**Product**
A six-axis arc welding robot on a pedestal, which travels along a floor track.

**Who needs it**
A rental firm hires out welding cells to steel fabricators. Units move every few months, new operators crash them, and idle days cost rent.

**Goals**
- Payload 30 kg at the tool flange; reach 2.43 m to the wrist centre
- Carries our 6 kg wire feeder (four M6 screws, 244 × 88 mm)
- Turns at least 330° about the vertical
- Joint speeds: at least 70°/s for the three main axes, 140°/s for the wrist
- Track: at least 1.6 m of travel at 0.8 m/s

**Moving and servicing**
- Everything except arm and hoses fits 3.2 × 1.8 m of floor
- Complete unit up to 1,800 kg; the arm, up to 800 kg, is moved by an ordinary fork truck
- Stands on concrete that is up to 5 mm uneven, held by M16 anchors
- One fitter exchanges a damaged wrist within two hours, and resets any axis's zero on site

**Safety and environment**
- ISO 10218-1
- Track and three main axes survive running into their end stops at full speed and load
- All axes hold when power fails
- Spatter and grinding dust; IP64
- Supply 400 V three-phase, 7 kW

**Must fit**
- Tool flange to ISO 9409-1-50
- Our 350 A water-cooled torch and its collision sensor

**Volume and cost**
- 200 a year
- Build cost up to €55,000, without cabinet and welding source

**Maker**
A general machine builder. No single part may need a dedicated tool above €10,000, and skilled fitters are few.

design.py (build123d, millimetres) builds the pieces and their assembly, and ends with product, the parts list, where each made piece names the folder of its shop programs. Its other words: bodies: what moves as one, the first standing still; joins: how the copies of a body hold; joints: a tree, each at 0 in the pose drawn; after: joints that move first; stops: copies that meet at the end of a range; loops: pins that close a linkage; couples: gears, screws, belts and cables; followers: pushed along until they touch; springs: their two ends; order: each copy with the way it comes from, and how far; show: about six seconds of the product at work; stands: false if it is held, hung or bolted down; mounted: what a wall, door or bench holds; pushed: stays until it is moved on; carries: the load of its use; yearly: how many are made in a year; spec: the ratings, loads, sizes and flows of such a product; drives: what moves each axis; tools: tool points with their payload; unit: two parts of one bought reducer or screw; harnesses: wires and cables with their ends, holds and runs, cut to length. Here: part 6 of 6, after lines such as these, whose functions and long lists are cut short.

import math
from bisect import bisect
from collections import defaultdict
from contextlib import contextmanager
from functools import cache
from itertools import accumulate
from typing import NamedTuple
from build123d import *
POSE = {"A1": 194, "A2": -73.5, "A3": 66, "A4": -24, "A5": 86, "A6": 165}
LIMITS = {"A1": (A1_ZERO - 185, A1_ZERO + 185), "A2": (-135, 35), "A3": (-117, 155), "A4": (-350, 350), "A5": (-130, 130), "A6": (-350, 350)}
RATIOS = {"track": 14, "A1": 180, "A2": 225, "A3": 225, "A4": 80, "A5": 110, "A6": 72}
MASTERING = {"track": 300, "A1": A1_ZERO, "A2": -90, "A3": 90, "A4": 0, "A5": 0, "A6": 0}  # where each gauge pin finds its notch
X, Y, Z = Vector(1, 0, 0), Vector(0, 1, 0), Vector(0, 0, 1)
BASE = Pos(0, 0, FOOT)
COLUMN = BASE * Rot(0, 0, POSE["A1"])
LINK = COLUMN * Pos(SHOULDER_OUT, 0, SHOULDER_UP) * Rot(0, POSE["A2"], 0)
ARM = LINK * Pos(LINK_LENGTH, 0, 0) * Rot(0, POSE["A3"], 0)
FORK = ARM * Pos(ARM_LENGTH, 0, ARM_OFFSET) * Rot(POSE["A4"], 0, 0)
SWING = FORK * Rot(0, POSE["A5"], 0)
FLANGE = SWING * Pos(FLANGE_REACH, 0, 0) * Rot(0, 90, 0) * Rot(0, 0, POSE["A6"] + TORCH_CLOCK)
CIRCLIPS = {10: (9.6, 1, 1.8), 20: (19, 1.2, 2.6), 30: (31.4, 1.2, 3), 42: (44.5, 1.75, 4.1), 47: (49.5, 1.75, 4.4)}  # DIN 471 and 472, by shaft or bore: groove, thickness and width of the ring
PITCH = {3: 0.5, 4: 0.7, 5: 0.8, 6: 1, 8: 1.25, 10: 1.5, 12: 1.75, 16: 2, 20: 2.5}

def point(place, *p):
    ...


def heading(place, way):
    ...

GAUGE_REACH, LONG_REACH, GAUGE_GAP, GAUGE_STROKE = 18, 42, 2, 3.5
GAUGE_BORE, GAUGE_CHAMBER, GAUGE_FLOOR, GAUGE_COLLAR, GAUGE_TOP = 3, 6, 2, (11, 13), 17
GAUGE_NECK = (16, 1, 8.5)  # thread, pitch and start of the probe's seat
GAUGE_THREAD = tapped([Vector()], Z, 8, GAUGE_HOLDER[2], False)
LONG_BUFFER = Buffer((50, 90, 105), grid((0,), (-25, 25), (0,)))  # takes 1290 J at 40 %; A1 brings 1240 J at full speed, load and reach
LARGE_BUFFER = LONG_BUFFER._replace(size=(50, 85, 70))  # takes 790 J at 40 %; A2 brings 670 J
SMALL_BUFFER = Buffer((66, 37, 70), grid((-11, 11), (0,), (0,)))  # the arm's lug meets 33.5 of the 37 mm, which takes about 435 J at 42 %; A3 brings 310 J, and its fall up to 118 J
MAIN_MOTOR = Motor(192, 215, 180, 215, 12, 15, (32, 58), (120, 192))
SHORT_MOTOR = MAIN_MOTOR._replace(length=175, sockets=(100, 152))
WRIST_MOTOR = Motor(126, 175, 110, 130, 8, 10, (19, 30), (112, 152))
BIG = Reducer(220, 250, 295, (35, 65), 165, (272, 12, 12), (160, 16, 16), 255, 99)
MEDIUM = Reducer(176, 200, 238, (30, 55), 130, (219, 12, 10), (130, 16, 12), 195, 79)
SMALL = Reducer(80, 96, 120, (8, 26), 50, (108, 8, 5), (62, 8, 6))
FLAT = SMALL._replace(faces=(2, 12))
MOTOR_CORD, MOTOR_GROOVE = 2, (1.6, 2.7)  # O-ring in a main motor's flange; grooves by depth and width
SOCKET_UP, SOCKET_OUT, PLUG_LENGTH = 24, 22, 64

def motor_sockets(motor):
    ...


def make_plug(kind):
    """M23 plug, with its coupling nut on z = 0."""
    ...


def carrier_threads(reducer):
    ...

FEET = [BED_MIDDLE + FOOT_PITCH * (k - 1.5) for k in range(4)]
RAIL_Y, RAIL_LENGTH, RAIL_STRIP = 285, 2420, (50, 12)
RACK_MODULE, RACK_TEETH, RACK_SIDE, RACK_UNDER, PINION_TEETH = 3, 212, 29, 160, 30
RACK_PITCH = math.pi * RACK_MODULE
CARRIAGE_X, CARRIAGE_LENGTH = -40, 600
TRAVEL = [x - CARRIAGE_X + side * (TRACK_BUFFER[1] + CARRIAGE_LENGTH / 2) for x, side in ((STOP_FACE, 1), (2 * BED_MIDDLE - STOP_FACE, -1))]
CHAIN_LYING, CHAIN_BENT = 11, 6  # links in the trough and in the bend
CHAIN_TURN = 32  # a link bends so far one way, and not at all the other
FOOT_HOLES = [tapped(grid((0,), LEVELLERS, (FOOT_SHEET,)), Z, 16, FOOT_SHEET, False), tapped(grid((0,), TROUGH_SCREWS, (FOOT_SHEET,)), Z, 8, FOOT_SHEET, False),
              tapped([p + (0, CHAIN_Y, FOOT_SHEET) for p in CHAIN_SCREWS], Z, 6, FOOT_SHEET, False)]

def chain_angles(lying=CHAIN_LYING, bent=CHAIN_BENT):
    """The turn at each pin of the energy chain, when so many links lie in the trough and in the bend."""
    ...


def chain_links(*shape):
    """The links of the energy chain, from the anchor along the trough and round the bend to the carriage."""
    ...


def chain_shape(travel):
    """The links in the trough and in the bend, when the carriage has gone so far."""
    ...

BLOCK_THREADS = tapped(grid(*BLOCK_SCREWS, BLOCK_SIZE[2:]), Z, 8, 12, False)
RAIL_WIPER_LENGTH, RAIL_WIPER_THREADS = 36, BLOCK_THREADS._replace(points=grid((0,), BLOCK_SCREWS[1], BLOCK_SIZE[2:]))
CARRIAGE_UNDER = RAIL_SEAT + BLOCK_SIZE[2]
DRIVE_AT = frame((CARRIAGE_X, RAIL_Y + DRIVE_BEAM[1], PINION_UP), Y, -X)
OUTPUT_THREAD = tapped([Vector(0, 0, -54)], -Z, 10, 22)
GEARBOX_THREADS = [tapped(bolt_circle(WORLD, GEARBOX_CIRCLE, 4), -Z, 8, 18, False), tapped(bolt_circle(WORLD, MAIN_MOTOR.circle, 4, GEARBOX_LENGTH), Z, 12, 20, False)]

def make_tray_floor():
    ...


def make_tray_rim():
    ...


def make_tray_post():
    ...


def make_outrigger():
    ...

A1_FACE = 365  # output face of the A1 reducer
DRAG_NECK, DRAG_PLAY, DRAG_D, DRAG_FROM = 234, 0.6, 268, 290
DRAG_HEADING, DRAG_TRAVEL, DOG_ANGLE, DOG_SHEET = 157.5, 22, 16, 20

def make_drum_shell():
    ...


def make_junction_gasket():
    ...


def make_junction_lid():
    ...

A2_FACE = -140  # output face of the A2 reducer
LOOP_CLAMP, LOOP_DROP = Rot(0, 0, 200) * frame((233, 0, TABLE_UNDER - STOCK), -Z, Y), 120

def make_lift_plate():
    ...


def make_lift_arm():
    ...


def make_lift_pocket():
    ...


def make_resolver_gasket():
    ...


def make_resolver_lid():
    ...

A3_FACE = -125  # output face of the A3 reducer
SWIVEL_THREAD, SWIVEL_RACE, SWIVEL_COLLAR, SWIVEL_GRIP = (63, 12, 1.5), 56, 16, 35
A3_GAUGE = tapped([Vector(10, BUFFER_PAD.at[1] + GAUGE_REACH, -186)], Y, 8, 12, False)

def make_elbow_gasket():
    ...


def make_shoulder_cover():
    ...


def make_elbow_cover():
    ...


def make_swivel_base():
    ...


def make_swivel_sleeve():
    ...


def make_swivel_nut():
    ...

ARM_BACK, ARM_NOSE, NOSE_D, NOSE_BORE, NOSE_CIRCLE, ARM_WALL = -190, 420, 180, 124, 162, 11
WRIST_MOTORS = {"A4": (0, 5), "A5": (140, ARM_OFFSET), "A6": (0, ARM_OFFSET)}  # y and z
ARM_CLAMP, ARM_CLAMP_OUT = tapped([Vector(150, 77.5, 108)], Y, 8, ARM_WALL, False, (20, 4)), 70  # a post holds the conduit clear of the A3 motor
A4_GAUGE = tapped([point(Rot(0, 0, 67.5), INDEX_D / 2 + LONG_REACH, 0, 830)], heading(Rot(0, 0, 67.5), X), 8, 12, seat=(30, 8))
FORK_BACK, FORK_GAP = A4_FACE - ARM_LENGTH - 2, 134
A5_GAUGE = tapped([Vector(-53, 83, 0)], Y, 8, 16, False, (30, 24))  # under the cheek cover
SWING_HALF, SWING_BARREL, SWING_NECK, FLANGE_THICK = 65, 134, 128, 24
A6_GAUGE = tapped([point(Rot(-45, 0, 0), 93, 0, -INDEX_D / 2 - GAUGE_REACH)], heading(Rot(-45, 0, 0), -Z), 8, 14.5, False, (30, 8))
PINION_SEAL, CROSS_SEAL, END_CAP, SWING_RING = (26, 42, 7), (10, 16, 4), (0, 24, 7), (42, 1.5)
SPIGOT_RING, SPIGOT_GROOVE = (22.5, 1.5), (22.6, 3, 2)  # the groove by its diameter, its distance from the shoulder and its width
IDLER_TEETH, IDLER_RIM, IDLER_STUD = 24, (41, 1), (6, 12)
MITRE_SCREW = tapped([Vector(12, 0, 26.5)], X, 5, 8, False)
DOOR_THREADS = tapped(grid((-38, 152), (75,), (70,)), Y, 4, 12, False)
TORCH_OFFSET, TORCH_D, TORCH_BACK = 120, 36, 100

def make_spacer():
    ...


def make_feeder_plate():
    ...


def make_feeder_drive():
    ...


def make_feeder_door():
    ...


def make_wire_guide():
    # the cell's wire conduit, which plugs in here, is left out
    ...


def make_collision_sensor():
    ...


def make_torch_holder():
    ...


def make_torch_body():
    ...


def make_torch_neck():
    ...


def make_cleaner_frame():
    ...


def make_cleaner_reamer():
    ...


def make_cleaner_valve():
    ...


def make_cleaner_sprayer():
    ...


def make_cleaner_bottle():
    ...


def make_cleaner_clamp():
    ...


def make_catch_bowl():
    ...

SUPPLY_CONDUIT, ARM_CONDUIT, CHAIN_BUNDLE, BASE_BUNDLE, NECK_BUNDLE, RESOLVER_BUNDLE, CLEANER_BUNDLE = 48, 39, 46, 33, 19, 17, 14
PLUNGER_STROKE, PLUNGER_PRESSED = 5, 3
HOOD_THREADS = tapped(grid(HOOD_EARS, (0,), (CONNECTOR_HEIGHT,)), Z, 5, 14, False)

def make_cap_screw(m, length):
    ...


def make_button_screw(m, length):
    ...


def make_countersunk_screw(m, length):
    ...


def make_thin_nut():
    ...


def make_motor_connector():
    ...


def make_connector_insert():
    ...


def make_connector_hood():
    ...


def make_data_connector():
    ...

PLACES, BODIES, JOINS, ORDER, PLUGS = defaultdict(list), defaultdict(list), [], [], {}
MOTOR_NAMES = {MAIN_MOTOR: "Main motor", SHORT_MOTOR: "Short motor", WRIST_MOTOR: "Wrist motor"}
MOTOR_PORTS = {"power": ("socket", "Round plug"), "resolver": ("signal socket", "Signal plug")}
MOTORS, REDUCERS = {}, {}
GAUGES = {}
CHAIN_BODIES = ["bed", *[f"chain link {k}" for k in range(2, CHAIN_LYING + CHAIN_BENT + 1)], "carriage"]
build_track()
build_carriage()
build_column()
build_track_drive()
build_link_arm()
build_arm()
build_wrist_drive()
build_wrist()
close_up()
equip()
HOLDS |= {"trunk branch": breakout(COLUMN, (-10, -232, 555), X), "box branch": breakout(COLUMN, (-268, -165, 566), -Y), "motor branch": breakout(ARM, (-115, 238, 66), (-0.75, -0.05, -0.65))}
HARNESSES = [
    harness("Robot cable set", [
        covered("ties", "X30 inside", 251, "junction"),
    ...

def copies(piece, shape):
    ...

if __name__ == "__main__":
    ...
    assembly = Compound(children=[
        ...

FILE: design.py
        *copies("Shoulder cover", make_shoulder_cover()),  # Shoulder cover
        *copies("Button screw M5x12", make_button_screw(5, 12)),  # Button screw M5x12
        *copies("Elbow gasket", make_elbow_gasket()),  # Elbow gasket
        *copies("Elbow cover", make_elbow_cover()),  # Elbow cover
        *copies("Swivel base", make_swivel_base()),  # Swivel base
        *copies("Swivel sleeve", make_swivel_sleeve()),  # Swivel sleeve
        *copies("Swivel nut", make_swivel_nut()),  # Swivel nut
        *copies("Junction gasket", make_junction_gasket()),  # Junction gasket
        *copies("Junction lid", make_junction_lid()),  # Junction lid
        *copies("Motor connector", make_motor_connector()),  # Motor connector
        *copies("Connector insert", make_connector_insert()),  # Connector insert
        *copies("Data connector", make_data_connector()),  # Data connector
        *copies("Button screw M4x12", make_button_screw(4, 12)),  # Button screw M4x12
        *copies("Connector hood", make_connector_hood()),  # Connector hood
        *copies("Data plug", make_plug("data")),  # Data plug
        *copies("Resolver gasket", make_resolver_gasket()),  # Resolver gasket
        *copies("Resolver lid", make_resolver_lid()),  # Resolver lid
        *copies("Drum shell", make_drum_shell()),  # Drum shell
        *copies("Lift plate", make_lift_plate()),  # Lift plate
        *copies("Lift arm", make_lift_arm()),  # Lift arm
        *copies("Lift pocket", make_lift_pocket()),  # Lift pocket
        *copies("Outrigger", make_outrigger()),  # Outrigger
        *copies("Tray post", make_tray_post()),  # Tray post
        *copies("Tray floor", make_tray_floor()),  # Tray floor
        *copies("Tray rim", make_tray_rim()),  # Tray rim
        *copies("Spacer", make_spacer()),  # Spacer
        *copies("Cap screw M8x65", make_cap_screw(8, 65)),  # Cap screw M8x65
        *copies("Thin nut", make_thin_nut()),  # Thin nut
        *copies("Cleaner frame", make_cleaner_frame()),  # Cleaner frame
        *copies("Cleaner reamer", make_cleaner_reamer()),  # Cleaner reamer
        *copies("Cleaner valve", make_cleaner_valve()),  # Cleaner valve
        *copies("Cleaner clamp", make_cleaner_clamp()),  # Cleaner clamp
        *copies("Cleaner sprayer", make_cleaner_sprayer()),  # Cleaner sprayer
        *copies("Cleaner bottle", make_cleaner_bottle()),  # Cleaner bottle
        *copies("Catch bowl", make_catch_bowl()),  # Catch bowl
        *copies("Feeder plate", make_feeder_plate()),  # Feeder plate
        *copies("Countersunk screw M8x70", make_countersunk_screw(8, 70)),  # Countersunk screw M8x70
        *copies("Feeder drive", make_feeder_drive()),  # Feeder drive
        *copies("Feeder door", make_feeder_door()),  # Feeder door
        *copies("Wire guide", make_wire_guide()),  # Wire guide
        *copies("Collision sensor", make_collision_sensor()),  # Collision sensor
        *copies("Cap screw M6x18", make_cap_screw(6, 18)),  # Cap screw M6x18
        *copies("Torch holder", make_torch_holder()),  # Torch holder
        *copies("Torch body", make_torch_body()),  # Torch body
        *copies("Torch neck", make_torch_neck()),  # Torch neck
        *copies("Cap screw M6x35", make_cap_screw(6, 35)),  # Cap screw M6x35
    ])

# ---------------------------------------------------------------- the product

ORANGE, RED_ORANGE, BLACK, GREY = "#e8641e paint", "#e0380f paint", "black paint", "dark grey paint"
S235, IRON, CAST_ALLOY, ALLOY, SHEET_ALLOY, C45 = "mild steel S235", "ductile iron", "aluminium A356", "aluminium 6061-T6", "aluminium 5052-H32", "steel C45"

MADE = [
    (S235, RED_ORANGE, "Foot strip, Bed beam, Rack beam, Cross beam, End plate, Bed lug, Stop pad, Stop block, Rail strip, Rack strip, Cover post, Cover rail, Carriage beam, Drive beam, Carriage deck, Pedestal wall, Pedestal top, "
                       "Cleaner bracket, Drive spacer, Drive plate, Chain mast, Mast arm"),
    (S235, BLACK, "Outrigger, Tray post, Tray floor, Tray rim, Drum shell, Rear drum shell, Drum band, Band strap"),
    (S235, GREY, "Chain trough, Junction box, Junction back, Junction lid, Lift plate, Lift arm, Lift pocket"),
    (S235, "blackened steel", "Zone cam, A5 idler bar, A6 idler bar, A5 idler shim, A6 idler shim, Bearing bracket, Nut plate"),
    ("structural steel S355", "blackened steel", "Drag ring, Drag tooth, Stop dog"),
    (C45, "blackened steel", "Shoulder ring, Elbow ring, Index hub"),
    (IRON, ORANGE, "Base frame, Column"),
    (CAST_ALLOY, ORANGE, "Link arm, Arm housing, Arm extension, Wrist fork, Swing housing, Belt cover"),
    (CAST_ALLOY, BLACK, "Resolver box"),
    (CAST_ALLOY, "aluminium", "Cam ring"),
    (ALLOY, ORANGE, "Wrist housing, Motor plate"),
    (ALLOY, BLACK, "Feeder plate, Spacer"),
    (ALLOY, "aluminium", "Switch post, Torch holder, Gauge holder"),
    ("aluminium 7075-T6", "aluminium", "A4 pulley, A5 pulley, A6 pulley, A5 input pulley, A4 motor pulley, A5 motor pulley"),
    (SHEET_ALLOY, ORANGE, "Shoulder cover, Elbow cover, Cheek cover, Cheek cap"),
    (SHEET_ALLOY, BLACK, "Resolver lid"),
    (SHEET_ALLOY, "aluminium", "Tread plate, Deck scraper"),
    (C45, "steel", "Outer shaft, Middle shaft, Inner shaft, Cross shaft, Pinion shaft, Coupling, Trunnion, A4 stub, A5 stub, A6 stub, Spline sleeve"),
    ("alloy steel 42CrMo4", "blackened steel", "Tool flange"),
    ("stainless steel 303", "stainless steel", "Gauge cartridge, Gauge pin, Long gauge pin, Gauge collar"),
    ("stainless steel 304", "stainless steel", "Gauge spring"),
    ("rubber NBR", "#8fd0b0 rubber", "Gasket, Window gasket"),
    ("rubber NBR", "black rubber", "Junction gasket, Resolver gasket, Shoulder gasket, Elbow gasket"),
    ("FR4", "green plastic", "Resolver board"),
]


def female(*patterns):
    return [{"male": False, "d": h.d, "pitch": h.pitch, "from": p, "to": p - h.out * h.depth} for h in patterns for p in h.points]


def thread(d, length, pitch=None, at=Vector(), way=-Z, male=True):
    return [{"male": male, "d": d, "pitch": pitch or PITCH[d], "from": at, "to": at + way * length}]


def bought(name, finish, grams, threads=(), material="steel"):
    return {"bought": name, "finish": finish, "material": material, "grams": grams, **({"threads": threads} if threads else {})}


PIECES = {name: {"folder": name.lower().replace(" ", "_"), "material": material, "finish": finish} for material, finish, names in MADE for name in names.split(", ")}
PIECES["Gauge cartridge"]["threads"] = thread(8, 8.5, at=-Z * 2.5) + thread(GAUGE_NECK[0], GAUGE_TOP - GAUGE_NECK[2], GAUGE_NECK[1], Z * GAUGE_TOP)
for name, seats in (("Foot strip", FOOT_HOLES), ("Gauge holder", (GAUGE_THREAD,)), ("Arm housing", (A3_GAUGE,)), ("Wrist housing", (A4_GAUGE,)), ("Wrist fork", (A5_GAUGE,)), ("Swing housing", (A6_GAUGE,))):
    PIECES[name]["threads"] = female(*seats)

for size, rating, kg in ((MAIN_MOTOR, "5 kW 16 Nm 11 A", 26), (SHORT_MOTOR, "3.8 kW 12 Nm 8 A", 20), (WRIST_MOTOR, "1 kW 3.2 Nm 2.5 A", 7.5)):
    unit = f"AC servomotor frame {size.side}, 400 V {rating} 3000 rpm, with 24 V brake and resolver"
    for part, finish, share in (("housing", BLACK, 25), ("stator", "copper", 40), ("rotor", "steel", 22), ("brake", "blackened steel", 10), ("resolver", "steel", 1), ("bearing", "steel", 1)):
        PIECES[f"{MOTOR_NAMES[size]} {part}"] = bought(unit, finish, 10 * kg * share, female(motor_sockets(size)) if part == "housing" else ())
    for socket, _ in MOTOR_PORTS.values():
        PIECES[f"{MOTOR_NAMES[size]} {socket}"] = bought(unit, "nickel", 90, thread(20, 7, 1.5) + thread(23, 10, 1, Vector(SOCKET_OUT, 0, SOCKET_UP), X), "zinc")
for axis, size, rating, kg in (("A1", BIG, 3700, 44), ("A2", BIG, 3700, 44), ("A3", MEDIUM, 1600, 22), ("A4", SMALL, 170, 2.7), ("A5", FLAT, 170, 2.5), ("A6", SMALL, 170, 2.7)):
    unit = f"cycloidal reducer {rating} Nm, {RATIOS[axis]}:1, with main bearings and " + ("seal" if size.motor else "two seals, greased for life")
    shares = (32, 40, 3.5, 0.5, 4, 8) if size.motor else (40, 44, 9.5, 0.5, 1.5, 1.5)
    for part, finish, share in zip(("case", "carrier", "input", "seal", "bearing", "disc"), ("blackened steel", "steel", "steel", "black rubber", "steel", "steel"), shares):
        PIECES[f"{axis} reducer {part}"] = bought(unit, finish, 10 * kg * share, female(carrier_threads(size)) if part == "carrier" and size.motor else ())
    if size.motor:
        PIECES[f"{axis} reducer ring"] = bought(unit, "black rubber", 6, material="rubber NBR")
GUIDE, CHAIN, GEARBOX = f"profile rail guide size 35, {RAIL_LENGTH} long, with two long blocks", "energy chain 90 x 66, pitch 125, radius 225, 18 links", f"planetary gearbox {RATIOS['track']}:1, 450 Nm"
FEEDER, TORCH, CLEANER, CONNECTOR = "four-roll wire feeder 40 V 90 W", "water-cooled robot MIG torch 350 A", "torch cleaning station with catch bowl", "heavy-duty connector size 24 B, 46 contacts and earth, 16 A 500 V"
SWIVEL = "ball-bearing swivel gland IP65, M63x1.5, for a 56 mm grommet"
PIECES |= {
    "Guide rail": bought(GUIDE, "steel", 15000),
    "Runner block": bought(GUIDE, "blackened steel", 1900, female(BLOCK_THREADS)),
    "Rail wiper": bought("lubricating wiper unit for a size 35 profile rail", "#4c5a34 plastic", 110, female(RAIL_WIPER_THREADS), "PA6-GF30"),
    "Rack": bought("ground rack, module 3, 2000 long", "steel", 11500),
    "Track pinion": bought("hardened pinion, module 3, 30 teeth", "steel", 1200),
    "Chain link": bought(CHAIN, "black plastic", 240, material="PA6-GF30"),
    "Gearbox case": bought(GEARBOX, GREY, 11000, female(*GEARBOX_THREADS)),
    "Gearbox output": bought(GEARBOX, "steel", 3200, female(OUTPUT_THREAD)),
    "Gearbox input": bought(GEARBOX, "steel", 600),
    **{name: bought(article, "nickel", 100, thread(23, 10, 1, way=Z, male=False), "zinc") for name, article in
       (("Round plug", "M23 power plug, 5 poles and earth, 630 V 28 A"), ("Signal plug", "M23 signal plug, 12 poles, 160 V 7 A, contacts for 0.14 mm2"),
        ("Data plug", "M23 signal plug, 17 poles, 125 V 3.6 A, contacts for 0.14 mm2"))},
    "Data connector": bought("M23 signal panel socket, 17 poles", "nickel", 60, thread(23, 10, 1, Z * SOCKET_OUT, Z), "zinc"),
    "Motor connector": bought(CONNECTOR, "grey paint", 160, female(HOOD_THREADS), "aluminium"),
    "Connector insert": bought(CONNECTOR, "grey plastic", 80, material="PC"),
    "Connector hood": bought(CONNECTOR, "grey paint", 300, material="aluminium"),
    "Zone switch": bought("two-plunger limit switch 24 V 2 A", "grey paint", 550, material="aluminium"),
    "Switch plunger": bought("two-plunger limit switch 24 V 2 A", "steel", 12),
    **{name: bought("solid polyurethane block buffer {} x {} x {}, 95 Shore A, on a steel plate".format(*buffer.size), "black plastic", grams, material="polyurethane")
       for name, buffer, grams in (("Long buffer", LONG_BUFFER, 710), ("Large buffer", LARGE_BUFFER, 490), ("Small buffer", SMALL_BUFFER, 270))},
    "Wrist buffer": bought("polyurethane buffer 30 x 15, M6", "black plastic", 22, thread(6, 10), "polyurethane"),
    "Gauge bush": bought("sintered bronze bush 3x6x4", "bronze", 0.6, material="bronze"),
    "Gauge cap": bought("dust cap M16x1", "aluminium", 4, thread(GAUGE_NECK[0], GAUGE_TOP - 6, GAUGE_NECK[1], Z * 6, Z, False), "aluminium"),
    "Sword pin": bought("flattened locating dowel 16x36, hardened and ground", "steel", 48),
    "Rack wiper": bought("strip brush 48 long", "black plastic", 9, material="PA6"),
    **{name: bought(f"hexagon distance bolt M8 x {length}, male and female", "zinc steel", grams, thread(8, 10) + thread(8, 14, at=Z * length, male=False))
       for name, length, grams in (("Distance bolt", LOOP_DROP, 135), ("Short distance bolt", ARM_CLAMP_OUT, 78))},
    "Grease nipple": bought("grease nipple M6", "zinc steel", 3, thread(6, 5.5)),
    **{name: bought(f"{kind} " + "x".join(str(size) for size in sizes if size), "black rubber", grams, material="rubber NBR")
       for name, kind, sizes, grams in (("Pinion seal", "rotary shaft seal", PINION_SEAL, 12), ("Cross shaft seal", "rotary shaft seal", CROSS_SEAL, 1), ("End cap", "sealing end cap", END_CAP, 5))},
    **{name: {"bought": f"ORING {bore}x{cord}"} for name, (bore, cord) in (("Swing seal", SWING_RING), ("Spigot seal", SPIGOT_RING))},
    **{f"Circlip {d}": bought(f"circlip DIN {471 if groove < d else 472} {d}x{thickness}", "blackened steel", grams, material="spring steel") | {"flexible": True}
       for (d, (groove, thickness, _)), grams in zip(CIRCLIPS.items(), (0.4, 1.3, 2.1, 5.5, 6.7))},
    "Gear shim": bought("shim ring DIN 988 10x16, 0.5 nominal", "steel", 0.5),
    "Needle bearing": bought("drawn cup needle bearing HK1712, 17x23x12, greased", "steel", 12),
    "Track buffer": bought("polyurethane buffer 60 x 50, M10", "black plastic", 210, thread(10, 14), "polyurethane"),
    "Motor seal": {"bought": f"ORING {MAIN_MOTOR.pilot}x{MOTOR_CORD}"},
    "Steady bush 10": bought("dry-running high-speed polymer bush 10x12x15", "black plastic", 0.8, material="PEEK"),
    "Steady bush 17": bought("dry-running high-speed polymer bush 17x19x15", "black plastic", 1.3, material="PEEK"),
    "End washer 4": bought("large washer 4.3x12x1", "zinc steel", 1),
    "End washer 10": bought("extra large washer 11x34x3", "zinc steel", 19),
    "Washer": {"bought": "ISO7089 M6"},
    "Toothed lock washer": bought("toothed lock washer 6.4x11x0.7", "zinc steel", 0.4),
    "Thin nut": {"bought": "ISO4035 M8"},
    "Oil plug": bought("DIN 906 M16x1.5 sealing plug", "zinc steel", 13, thread(16, 10, 1.5)),
    "Belt plug": bought("blanking plug M32x1.5", "black plastic", 12, thread(32, 10, 1.5), "PA6"),
    "Box gland": bought("EMC multi-cable gland M32x1.5, which takes the screens", "nickel", 80, thread(32, 8, 1.5), "brass"),
    "Swivel base": bought(SWIVEL, "aluminium", 130, thread(*SWIVEL_THREAD), "aluminium"),
    "Swivel sleeve": bought(SWIVEL, "black plastic", 50, material="PA6"),
    "Swivel nut": bought("gland lock nut M63x1.5", "nickel", 58, thread(SWIVEL_THREAD[0], 6, SWIVEL_THREAD[2], way=Z, male=False), "brass"),
    "Idler": bought(f"flanged ball-bearing idler pulley HTD 5M, {IDLER_TEETH} teeth, on an M6 stud", "steel", 60, thread(*IDLER_STUD)),
    "Mitre gear": bought("hardened mitre gear, module 1.5, 24 teeth", "steel", 75, female(MITRE_SCREW)),
    "A4 motor belt": bought("toothed belt HTD 440-5M-9", "black rubber", 16, material="rubber"),
    "A5 motor belt": bought("toothed belt HTD 520-5M-9", "black rubber", 19, material="rubber"),
    "A5 wrist belt": bought("high-power toothed belt HTD 980-5M-9", "grey rubber", 35, material="rubber"),
    "A6 wrist belt": bought("high-power toothed belt HTD 850-5M-9", "grey rubber", 31, material="rubber"),
    "Feeder drive": bought(FEEDER, BLACK, 5600, female(DOOR_THREADS), "aluminium"),
    "Feeder door": bought(FEEDER, "#c8141e paint", 500, material="aluminium"),
    "Wire guide": bought(FEEDER, "#c8141e plastic", 45, material="PA6"),
    "Collision sensor": bought("torch collision sensor 24 V, ISO 9409-1-50", "aluminium", 900, material="aluminium"),
    "Torch body": bought(TORCH, "black plastic", 650, material="PA6-GF30"),
    "Torch neck": bought(TORCH, "nickel", 500, material="brass"),
    "Cleaner frame": bought(CLEANER, "#4a8fd0 paint", 6000, material="aluminium"),
    "Cleaner reamer": bought(CLEANER, "stainless steel", 1400),
    "Cleaner valve": bought(CLEANER, BLACK, 1200, material="aluminium"),
    "Cleaner clamp": bought(CLEANER, "aluminium", 1500, material="aluminium"),
    "Cleaner sprayer": bought(CLEANER, BLACK, 600, material="aluminium"),
    "Cleaner bottle": bought(CLEANER, "white plastic", 60, material="PP"),
    "Catch bowl": bought(CLEANER, "stainless steel", 900),
    "Lock nut": {"bought": "ISO4032 M16"},
}
STANDARDS = {"Cap screw": "ISO4762", "Earth screw": "ISO4762", "Button screw": "ISO7380", "Countersunk screw": "ISO10642", "Set screw": "ISO4026", "Levelling screw": "ISO4026",
             "Dowel": "ISO2338", "Inner ring": "BEARING", "Outer ring": "BEARING"}
for name in PLACES:
    kind, _, size = name.rpartition(" ")
    if kind in STANDARDS:
        PIECES[name] = {"bought": f"{STANDARDS[kind]} {size}"}
    elif kind == "Key":
        PIECES[name] = bought(f"parallel key {size}, round ends", "steel", 1)
    elif kind == "Grommet":
        sealed = f"{size} mm conduit" if int(size) == ARM_CONDUIT else f"a {size} mm bundle, with a lip for each cable"
        PIECES[name] = bought(f"split sealing grommet IP65 for {sealed}", "black rubber", 14 if int(size) == NECK_BUNDLE else 45, material="rubber NBR")
    elif kind == "Hose holder":
        PIECES[name] = bought(f"hinged conduit holder {size}, M8", "black plastic", 2 * int(size), thread(8, 10), "PA6")

AXES = {"A1": ("carriage", "column", COLUMN * Pos(0, 0, A1_FACE + BIG.length / 2), Z), "A2": ("column", "link arm", LINK * Pos(0, A2_FACE + BIG.length / 2), Y),
        "A3": ("link arm", "arm", ARM * Pos(0, A3_FACE + MEDIUM.length / 2), Y), "A4": ("arm", "fork", FORK * Pos(FORK_BACK - SMALL.length / 2, 0), X),
        "A5": ("fork", "swing", SWING, Y), "A6": ("swing", "flange", FLANGE * Pos(0, 0, -FLANGE_THICK - SMALL.length / 2), Z)}


def hinge(name, on, axis, at=None):
    """A shaft of the drive train, along one of the axes."""
    return {"name": name, "type": "hinge", "on": on, "moves": name, "at": at or AXES[axis][2].position, "axis": heading(*AXES[axis][2:])}


def geared(follower, axis):
    """The input turns against the carrier; at A1 and A3 the case moves, which turns the sign."""
    return {"follows": follower, "drive": axis, "ratio": RATIOS[axis] if axis in ("A1", "A3") else -RATIOS[axis], "between": REDUCERS[axis][:2], "unit": True}


def chain_pin(k):
    """The links of the energy chain hang one on the other from the carriage; the pin at the anchor closes the loop."""
    angle = chain_angles()[k - 1]
    return {"name": f"chain pin {k}", "type": "hinge", "on": CHAIN_BODIES[k], "moves": CHAIN_BODIES[k - 1], "at": chain_links()[k].position, "axis": -Y, "range": [-angle, CHAIN_TURN - angle], "limp": True}


def travelled(track):
    """The carriage with the energy chain rolled after it; two pins of the bend find their own angle."""
    turns, free = zip(chain_angles(*chain_shape(track)), chain_angles()), (1, CHAIN_LYING, CHAIN_LYING + 2)
    return {"track": track, **{f"chain pin {k}": round(now - drawn, 3) for k, (now, drawn) in enumerate(turns, 1) if k not in free}}


def played(*stations):
    steps, before = [], [0] * (1 + len(AXES))
    for seconds, *after in stations:
        count = round(10 * seconds)
        for k in range(1, count + 1):
            share = (1 - math.cos(math.pi * k / count)) / 2
            track, *angles = (round(a + (b - a) * share, 2) for a, b in zip(before, after))
            steps.append({"move": travelled(track) | dict(zip(AXES, angles)), "seconds": 0.1, "steady": True})
        before = after
    return steps


MOTOR_SPEED = 3000 * 6  # degrees a second
# Motor torque x ratio x 0.85 (0.7 through the wrist), within the reducer's rating; the peaks of A1 and A2 are those at 25 A.
RATINGS = {"A1": (2400, 5500), "A2": (3050, 6900), "A3": (1600, 4000), "A4": (170, 400), "A5": (170, 400), "A6": (160, 400)}

product = {
    "name": "Arc welding robot on a floor track",
    "yearly": 200,
    "pieces": PIECES,
    "bodies": dict(BODIES),
    "joins": JOINS,
    "joints": [
        {"name": "track", "type": "slide", "on": "bed", "moves": "carriage", "at": [CARRIAGE_X, RAIL_Y, CARRIAGE_UNDER - 30], "axis": X, "range": TRAVEL},
        *[{"name": axis, "type": "hinge", "on": on, "moves": moves, "at": at.position, "axis": heading(at, way), "range": [end - POSE[axis] for end in LIMITS[axis]]} for axis, (on, moves, at, way) in AXES.items()],
        *[{"name": name, "type": "hinge", "on": "carriage", "moves": name, "at": point(DRIVE_AT, 0, 0, z), "axis": Y} for name, z in (("track pinion", 60), ("track rotor", 150))],
        hinge("A1 rotor", "column", "A1"), hinge("A2 rotor", "column", "A2"), hinge("A3 rotor", "arm", "A3"),
        hinge("A4 shaft", "arm", "A4"), hinge("A5 shaft", "fork", "A4"), hinge("A6 shaft", "arm", "A4", point(ARM, ARM_BACK - 60, *WRIST_MOTORS["A6"])),
        *[hinge(f"{axis} rotor", "arm", "A4", point(ARM, ARM_BACK - 60, *WRIST_MOTORS[axis])) for axis in ("A4", "A5")],
        hinge("A5 input", "fork", "A5"), hinge("A6 cross shaft", "swing", "A5"), hinge("A6 pinion", "swing", "A6"),
        *[{"name": f"plunger {k}", "type": "slide", "on": "carriage", "moves": f"plunger {k}", "at": at.position, "axis": heading(at, -Z), "range": [0, PLUNGER_STROKE]} for k, at in enumerate(PLACES["Switch plunger"], 1)],
        *[chain_pin(k) for k in range(CHAIN_LYING + CHAIN_BENT, 1, -1)],
        {"name": "drag ring", "type": "hinge", "on": "carriage", "moves": "drag ring", "at": point(BASE, 0, 0, DRAG_FROM + 30), "axis": Z, "range": [-DRAG_TRAVEL, DRAG_TRAVEL]},
        *[{"name": f"{axis} gauge pin", "type": "slide", "on": owner, "moves": f"{axis} gauge pin", "at": at.position, "axis": heading(at, -Z), "range": [0, GAUGE_STROKE],
           "after": {axis: MASTERING[axis] - POSE[axis]} if axis in POSE else travelled(MASTERING[axis])} for axis, (owner, at, _) in GAUGES.items()],
    ],
    "loops": [{"between": CHAIN_BODIES[1::-1], "at": chain_links()[1].position, "axis": Y}],
    "springs": [{"copy": spring, "from": [owner, point(at, 0, 0, GAUGE_FLOOR)], "to": [f"{axis} gauge pin", point(at, 0, 0, GAUGE_COLLAR[0])]} for axis, (owner, at, spring) in GAUGES.items()],
    # The buffers of A1, A2, A3 and A5 stand about a degree beyond the controller's limits
    "stops": [{"joint": "track", "at": TRAVEL[0], "between": ["Carriage beam-1", "Track buffer-1"]}, {"joint": "track", "at": TRAVEL[1], "between": ["Carriage beam-1", "Track buffer-4"]}],
    "followers": [{"joint": f"plunger {k}", "between": [f"Switch plunger-{k}", f"Zone cam-{k}"], "toward": -1} for k in (1, 2)] + [{"joint": "drag ring", "between": ["Drag tooth-1", "Stop dog-1"], "pushed": True}],
    # Each train follows its own axis alone; the controller also adds A4's turn to the A5 and A6 motors, and A5's to the A6 motor
    "couples": [
        {"follows": "track pinion", "drive": "track", "ratio": 360 / (RACK_PITCH * PINION_TEETH), "between": ["Track pinion-1", "Rack-1"]},
        {"follows": "track rotor", "drive": "track pinion", "ratio": RATIOS["track"], "between": REDUCERS["track"][:2], "unit": True},
        geared("A1 rotor", "A1"), geared("A2 rotor", "A2"), geared("A3 rotor", "A3"), geared("A4 shaft", "A4"), geared("A5 input", "A5"), geared("A6 pinion", "A6"),
        {"follows": "A4 rotor", "drive": "A4 shaft", "between": ["A4 motor pulley-1", "A4 pulley-1"], "belt": "A4 motor belt-1"},
        {"follows": "A5 shaft", "drive": "A5 input", "between": ["A5 pulley-2", "A5 input pulley-1"], "belt": "A5 wrist belt-1"},
        {"follows": "A5 rotor", "drive": "A5 shaft", "between": ["A5 motor pulley-1", "A5 pulley-1"], "belt": "A5 motor belt-1"},
        {"follows": "A6 cross shaft", "drive": "A6 pinion", "ratio": 1, "between": ["Mitre gear-1", "Mitre gear-2"]},
        {"follows": "A6 shaft", "drive": "A6 cross shaft", "between": ["A6 pulley-1", "A6 pulley-2"], "belt": "A6 wrist belt-1"},
    ],
    "drives": [
        {"joint": "track", "by": MOTORS["track"], "rated": 3300, "peak": 9000, "speed": 1000, "brake": True},
        *[{"joint": axis, "by": MOTORS[axis], "rated": rated, "peak": peak, "speed": round(MOTOR_SPEED / RATIOS[axis]), "brake": True, **({"with": "A4"} if axis in ("A5", "A6") else {})} for axis, (rated, peak) in RATINGS.items()],
    ],
    "tools": [{"on": "Tool flange-1", "at": point(FLANGE, TORCH_OFFSET, 0, 150), "payload_kg": 30}],  # at the rated load's centre
    "carries": [{"on": ["Tool flange-1"], "newtons": 300}],
    "harnesses": HARNESSES,
    "order": ORDER,
    "show": played((1.5, 200, 45, 18, 14, 30, -35, 40), (2, 900, 60, 18, 14, 10, -30, -20), (1.5, 750, 100, -5, 45, 60, -60, 60), (2, 0, 0, 0, 0, 0, 0, 0)),
    "stands": False,
    "mounted": [f"Foot strip-{k + 1}" for k in range(len(FEET))],
    # 680 kg for the arm, and an estimate of 880 kg for track, pedestal and welding equipment
    "spec": {"grams": 1_560_000, "volts": 400, "watts": 7000, "ip": 64, "mates": [["Tool flange-1", "PCD 50"]]},
}
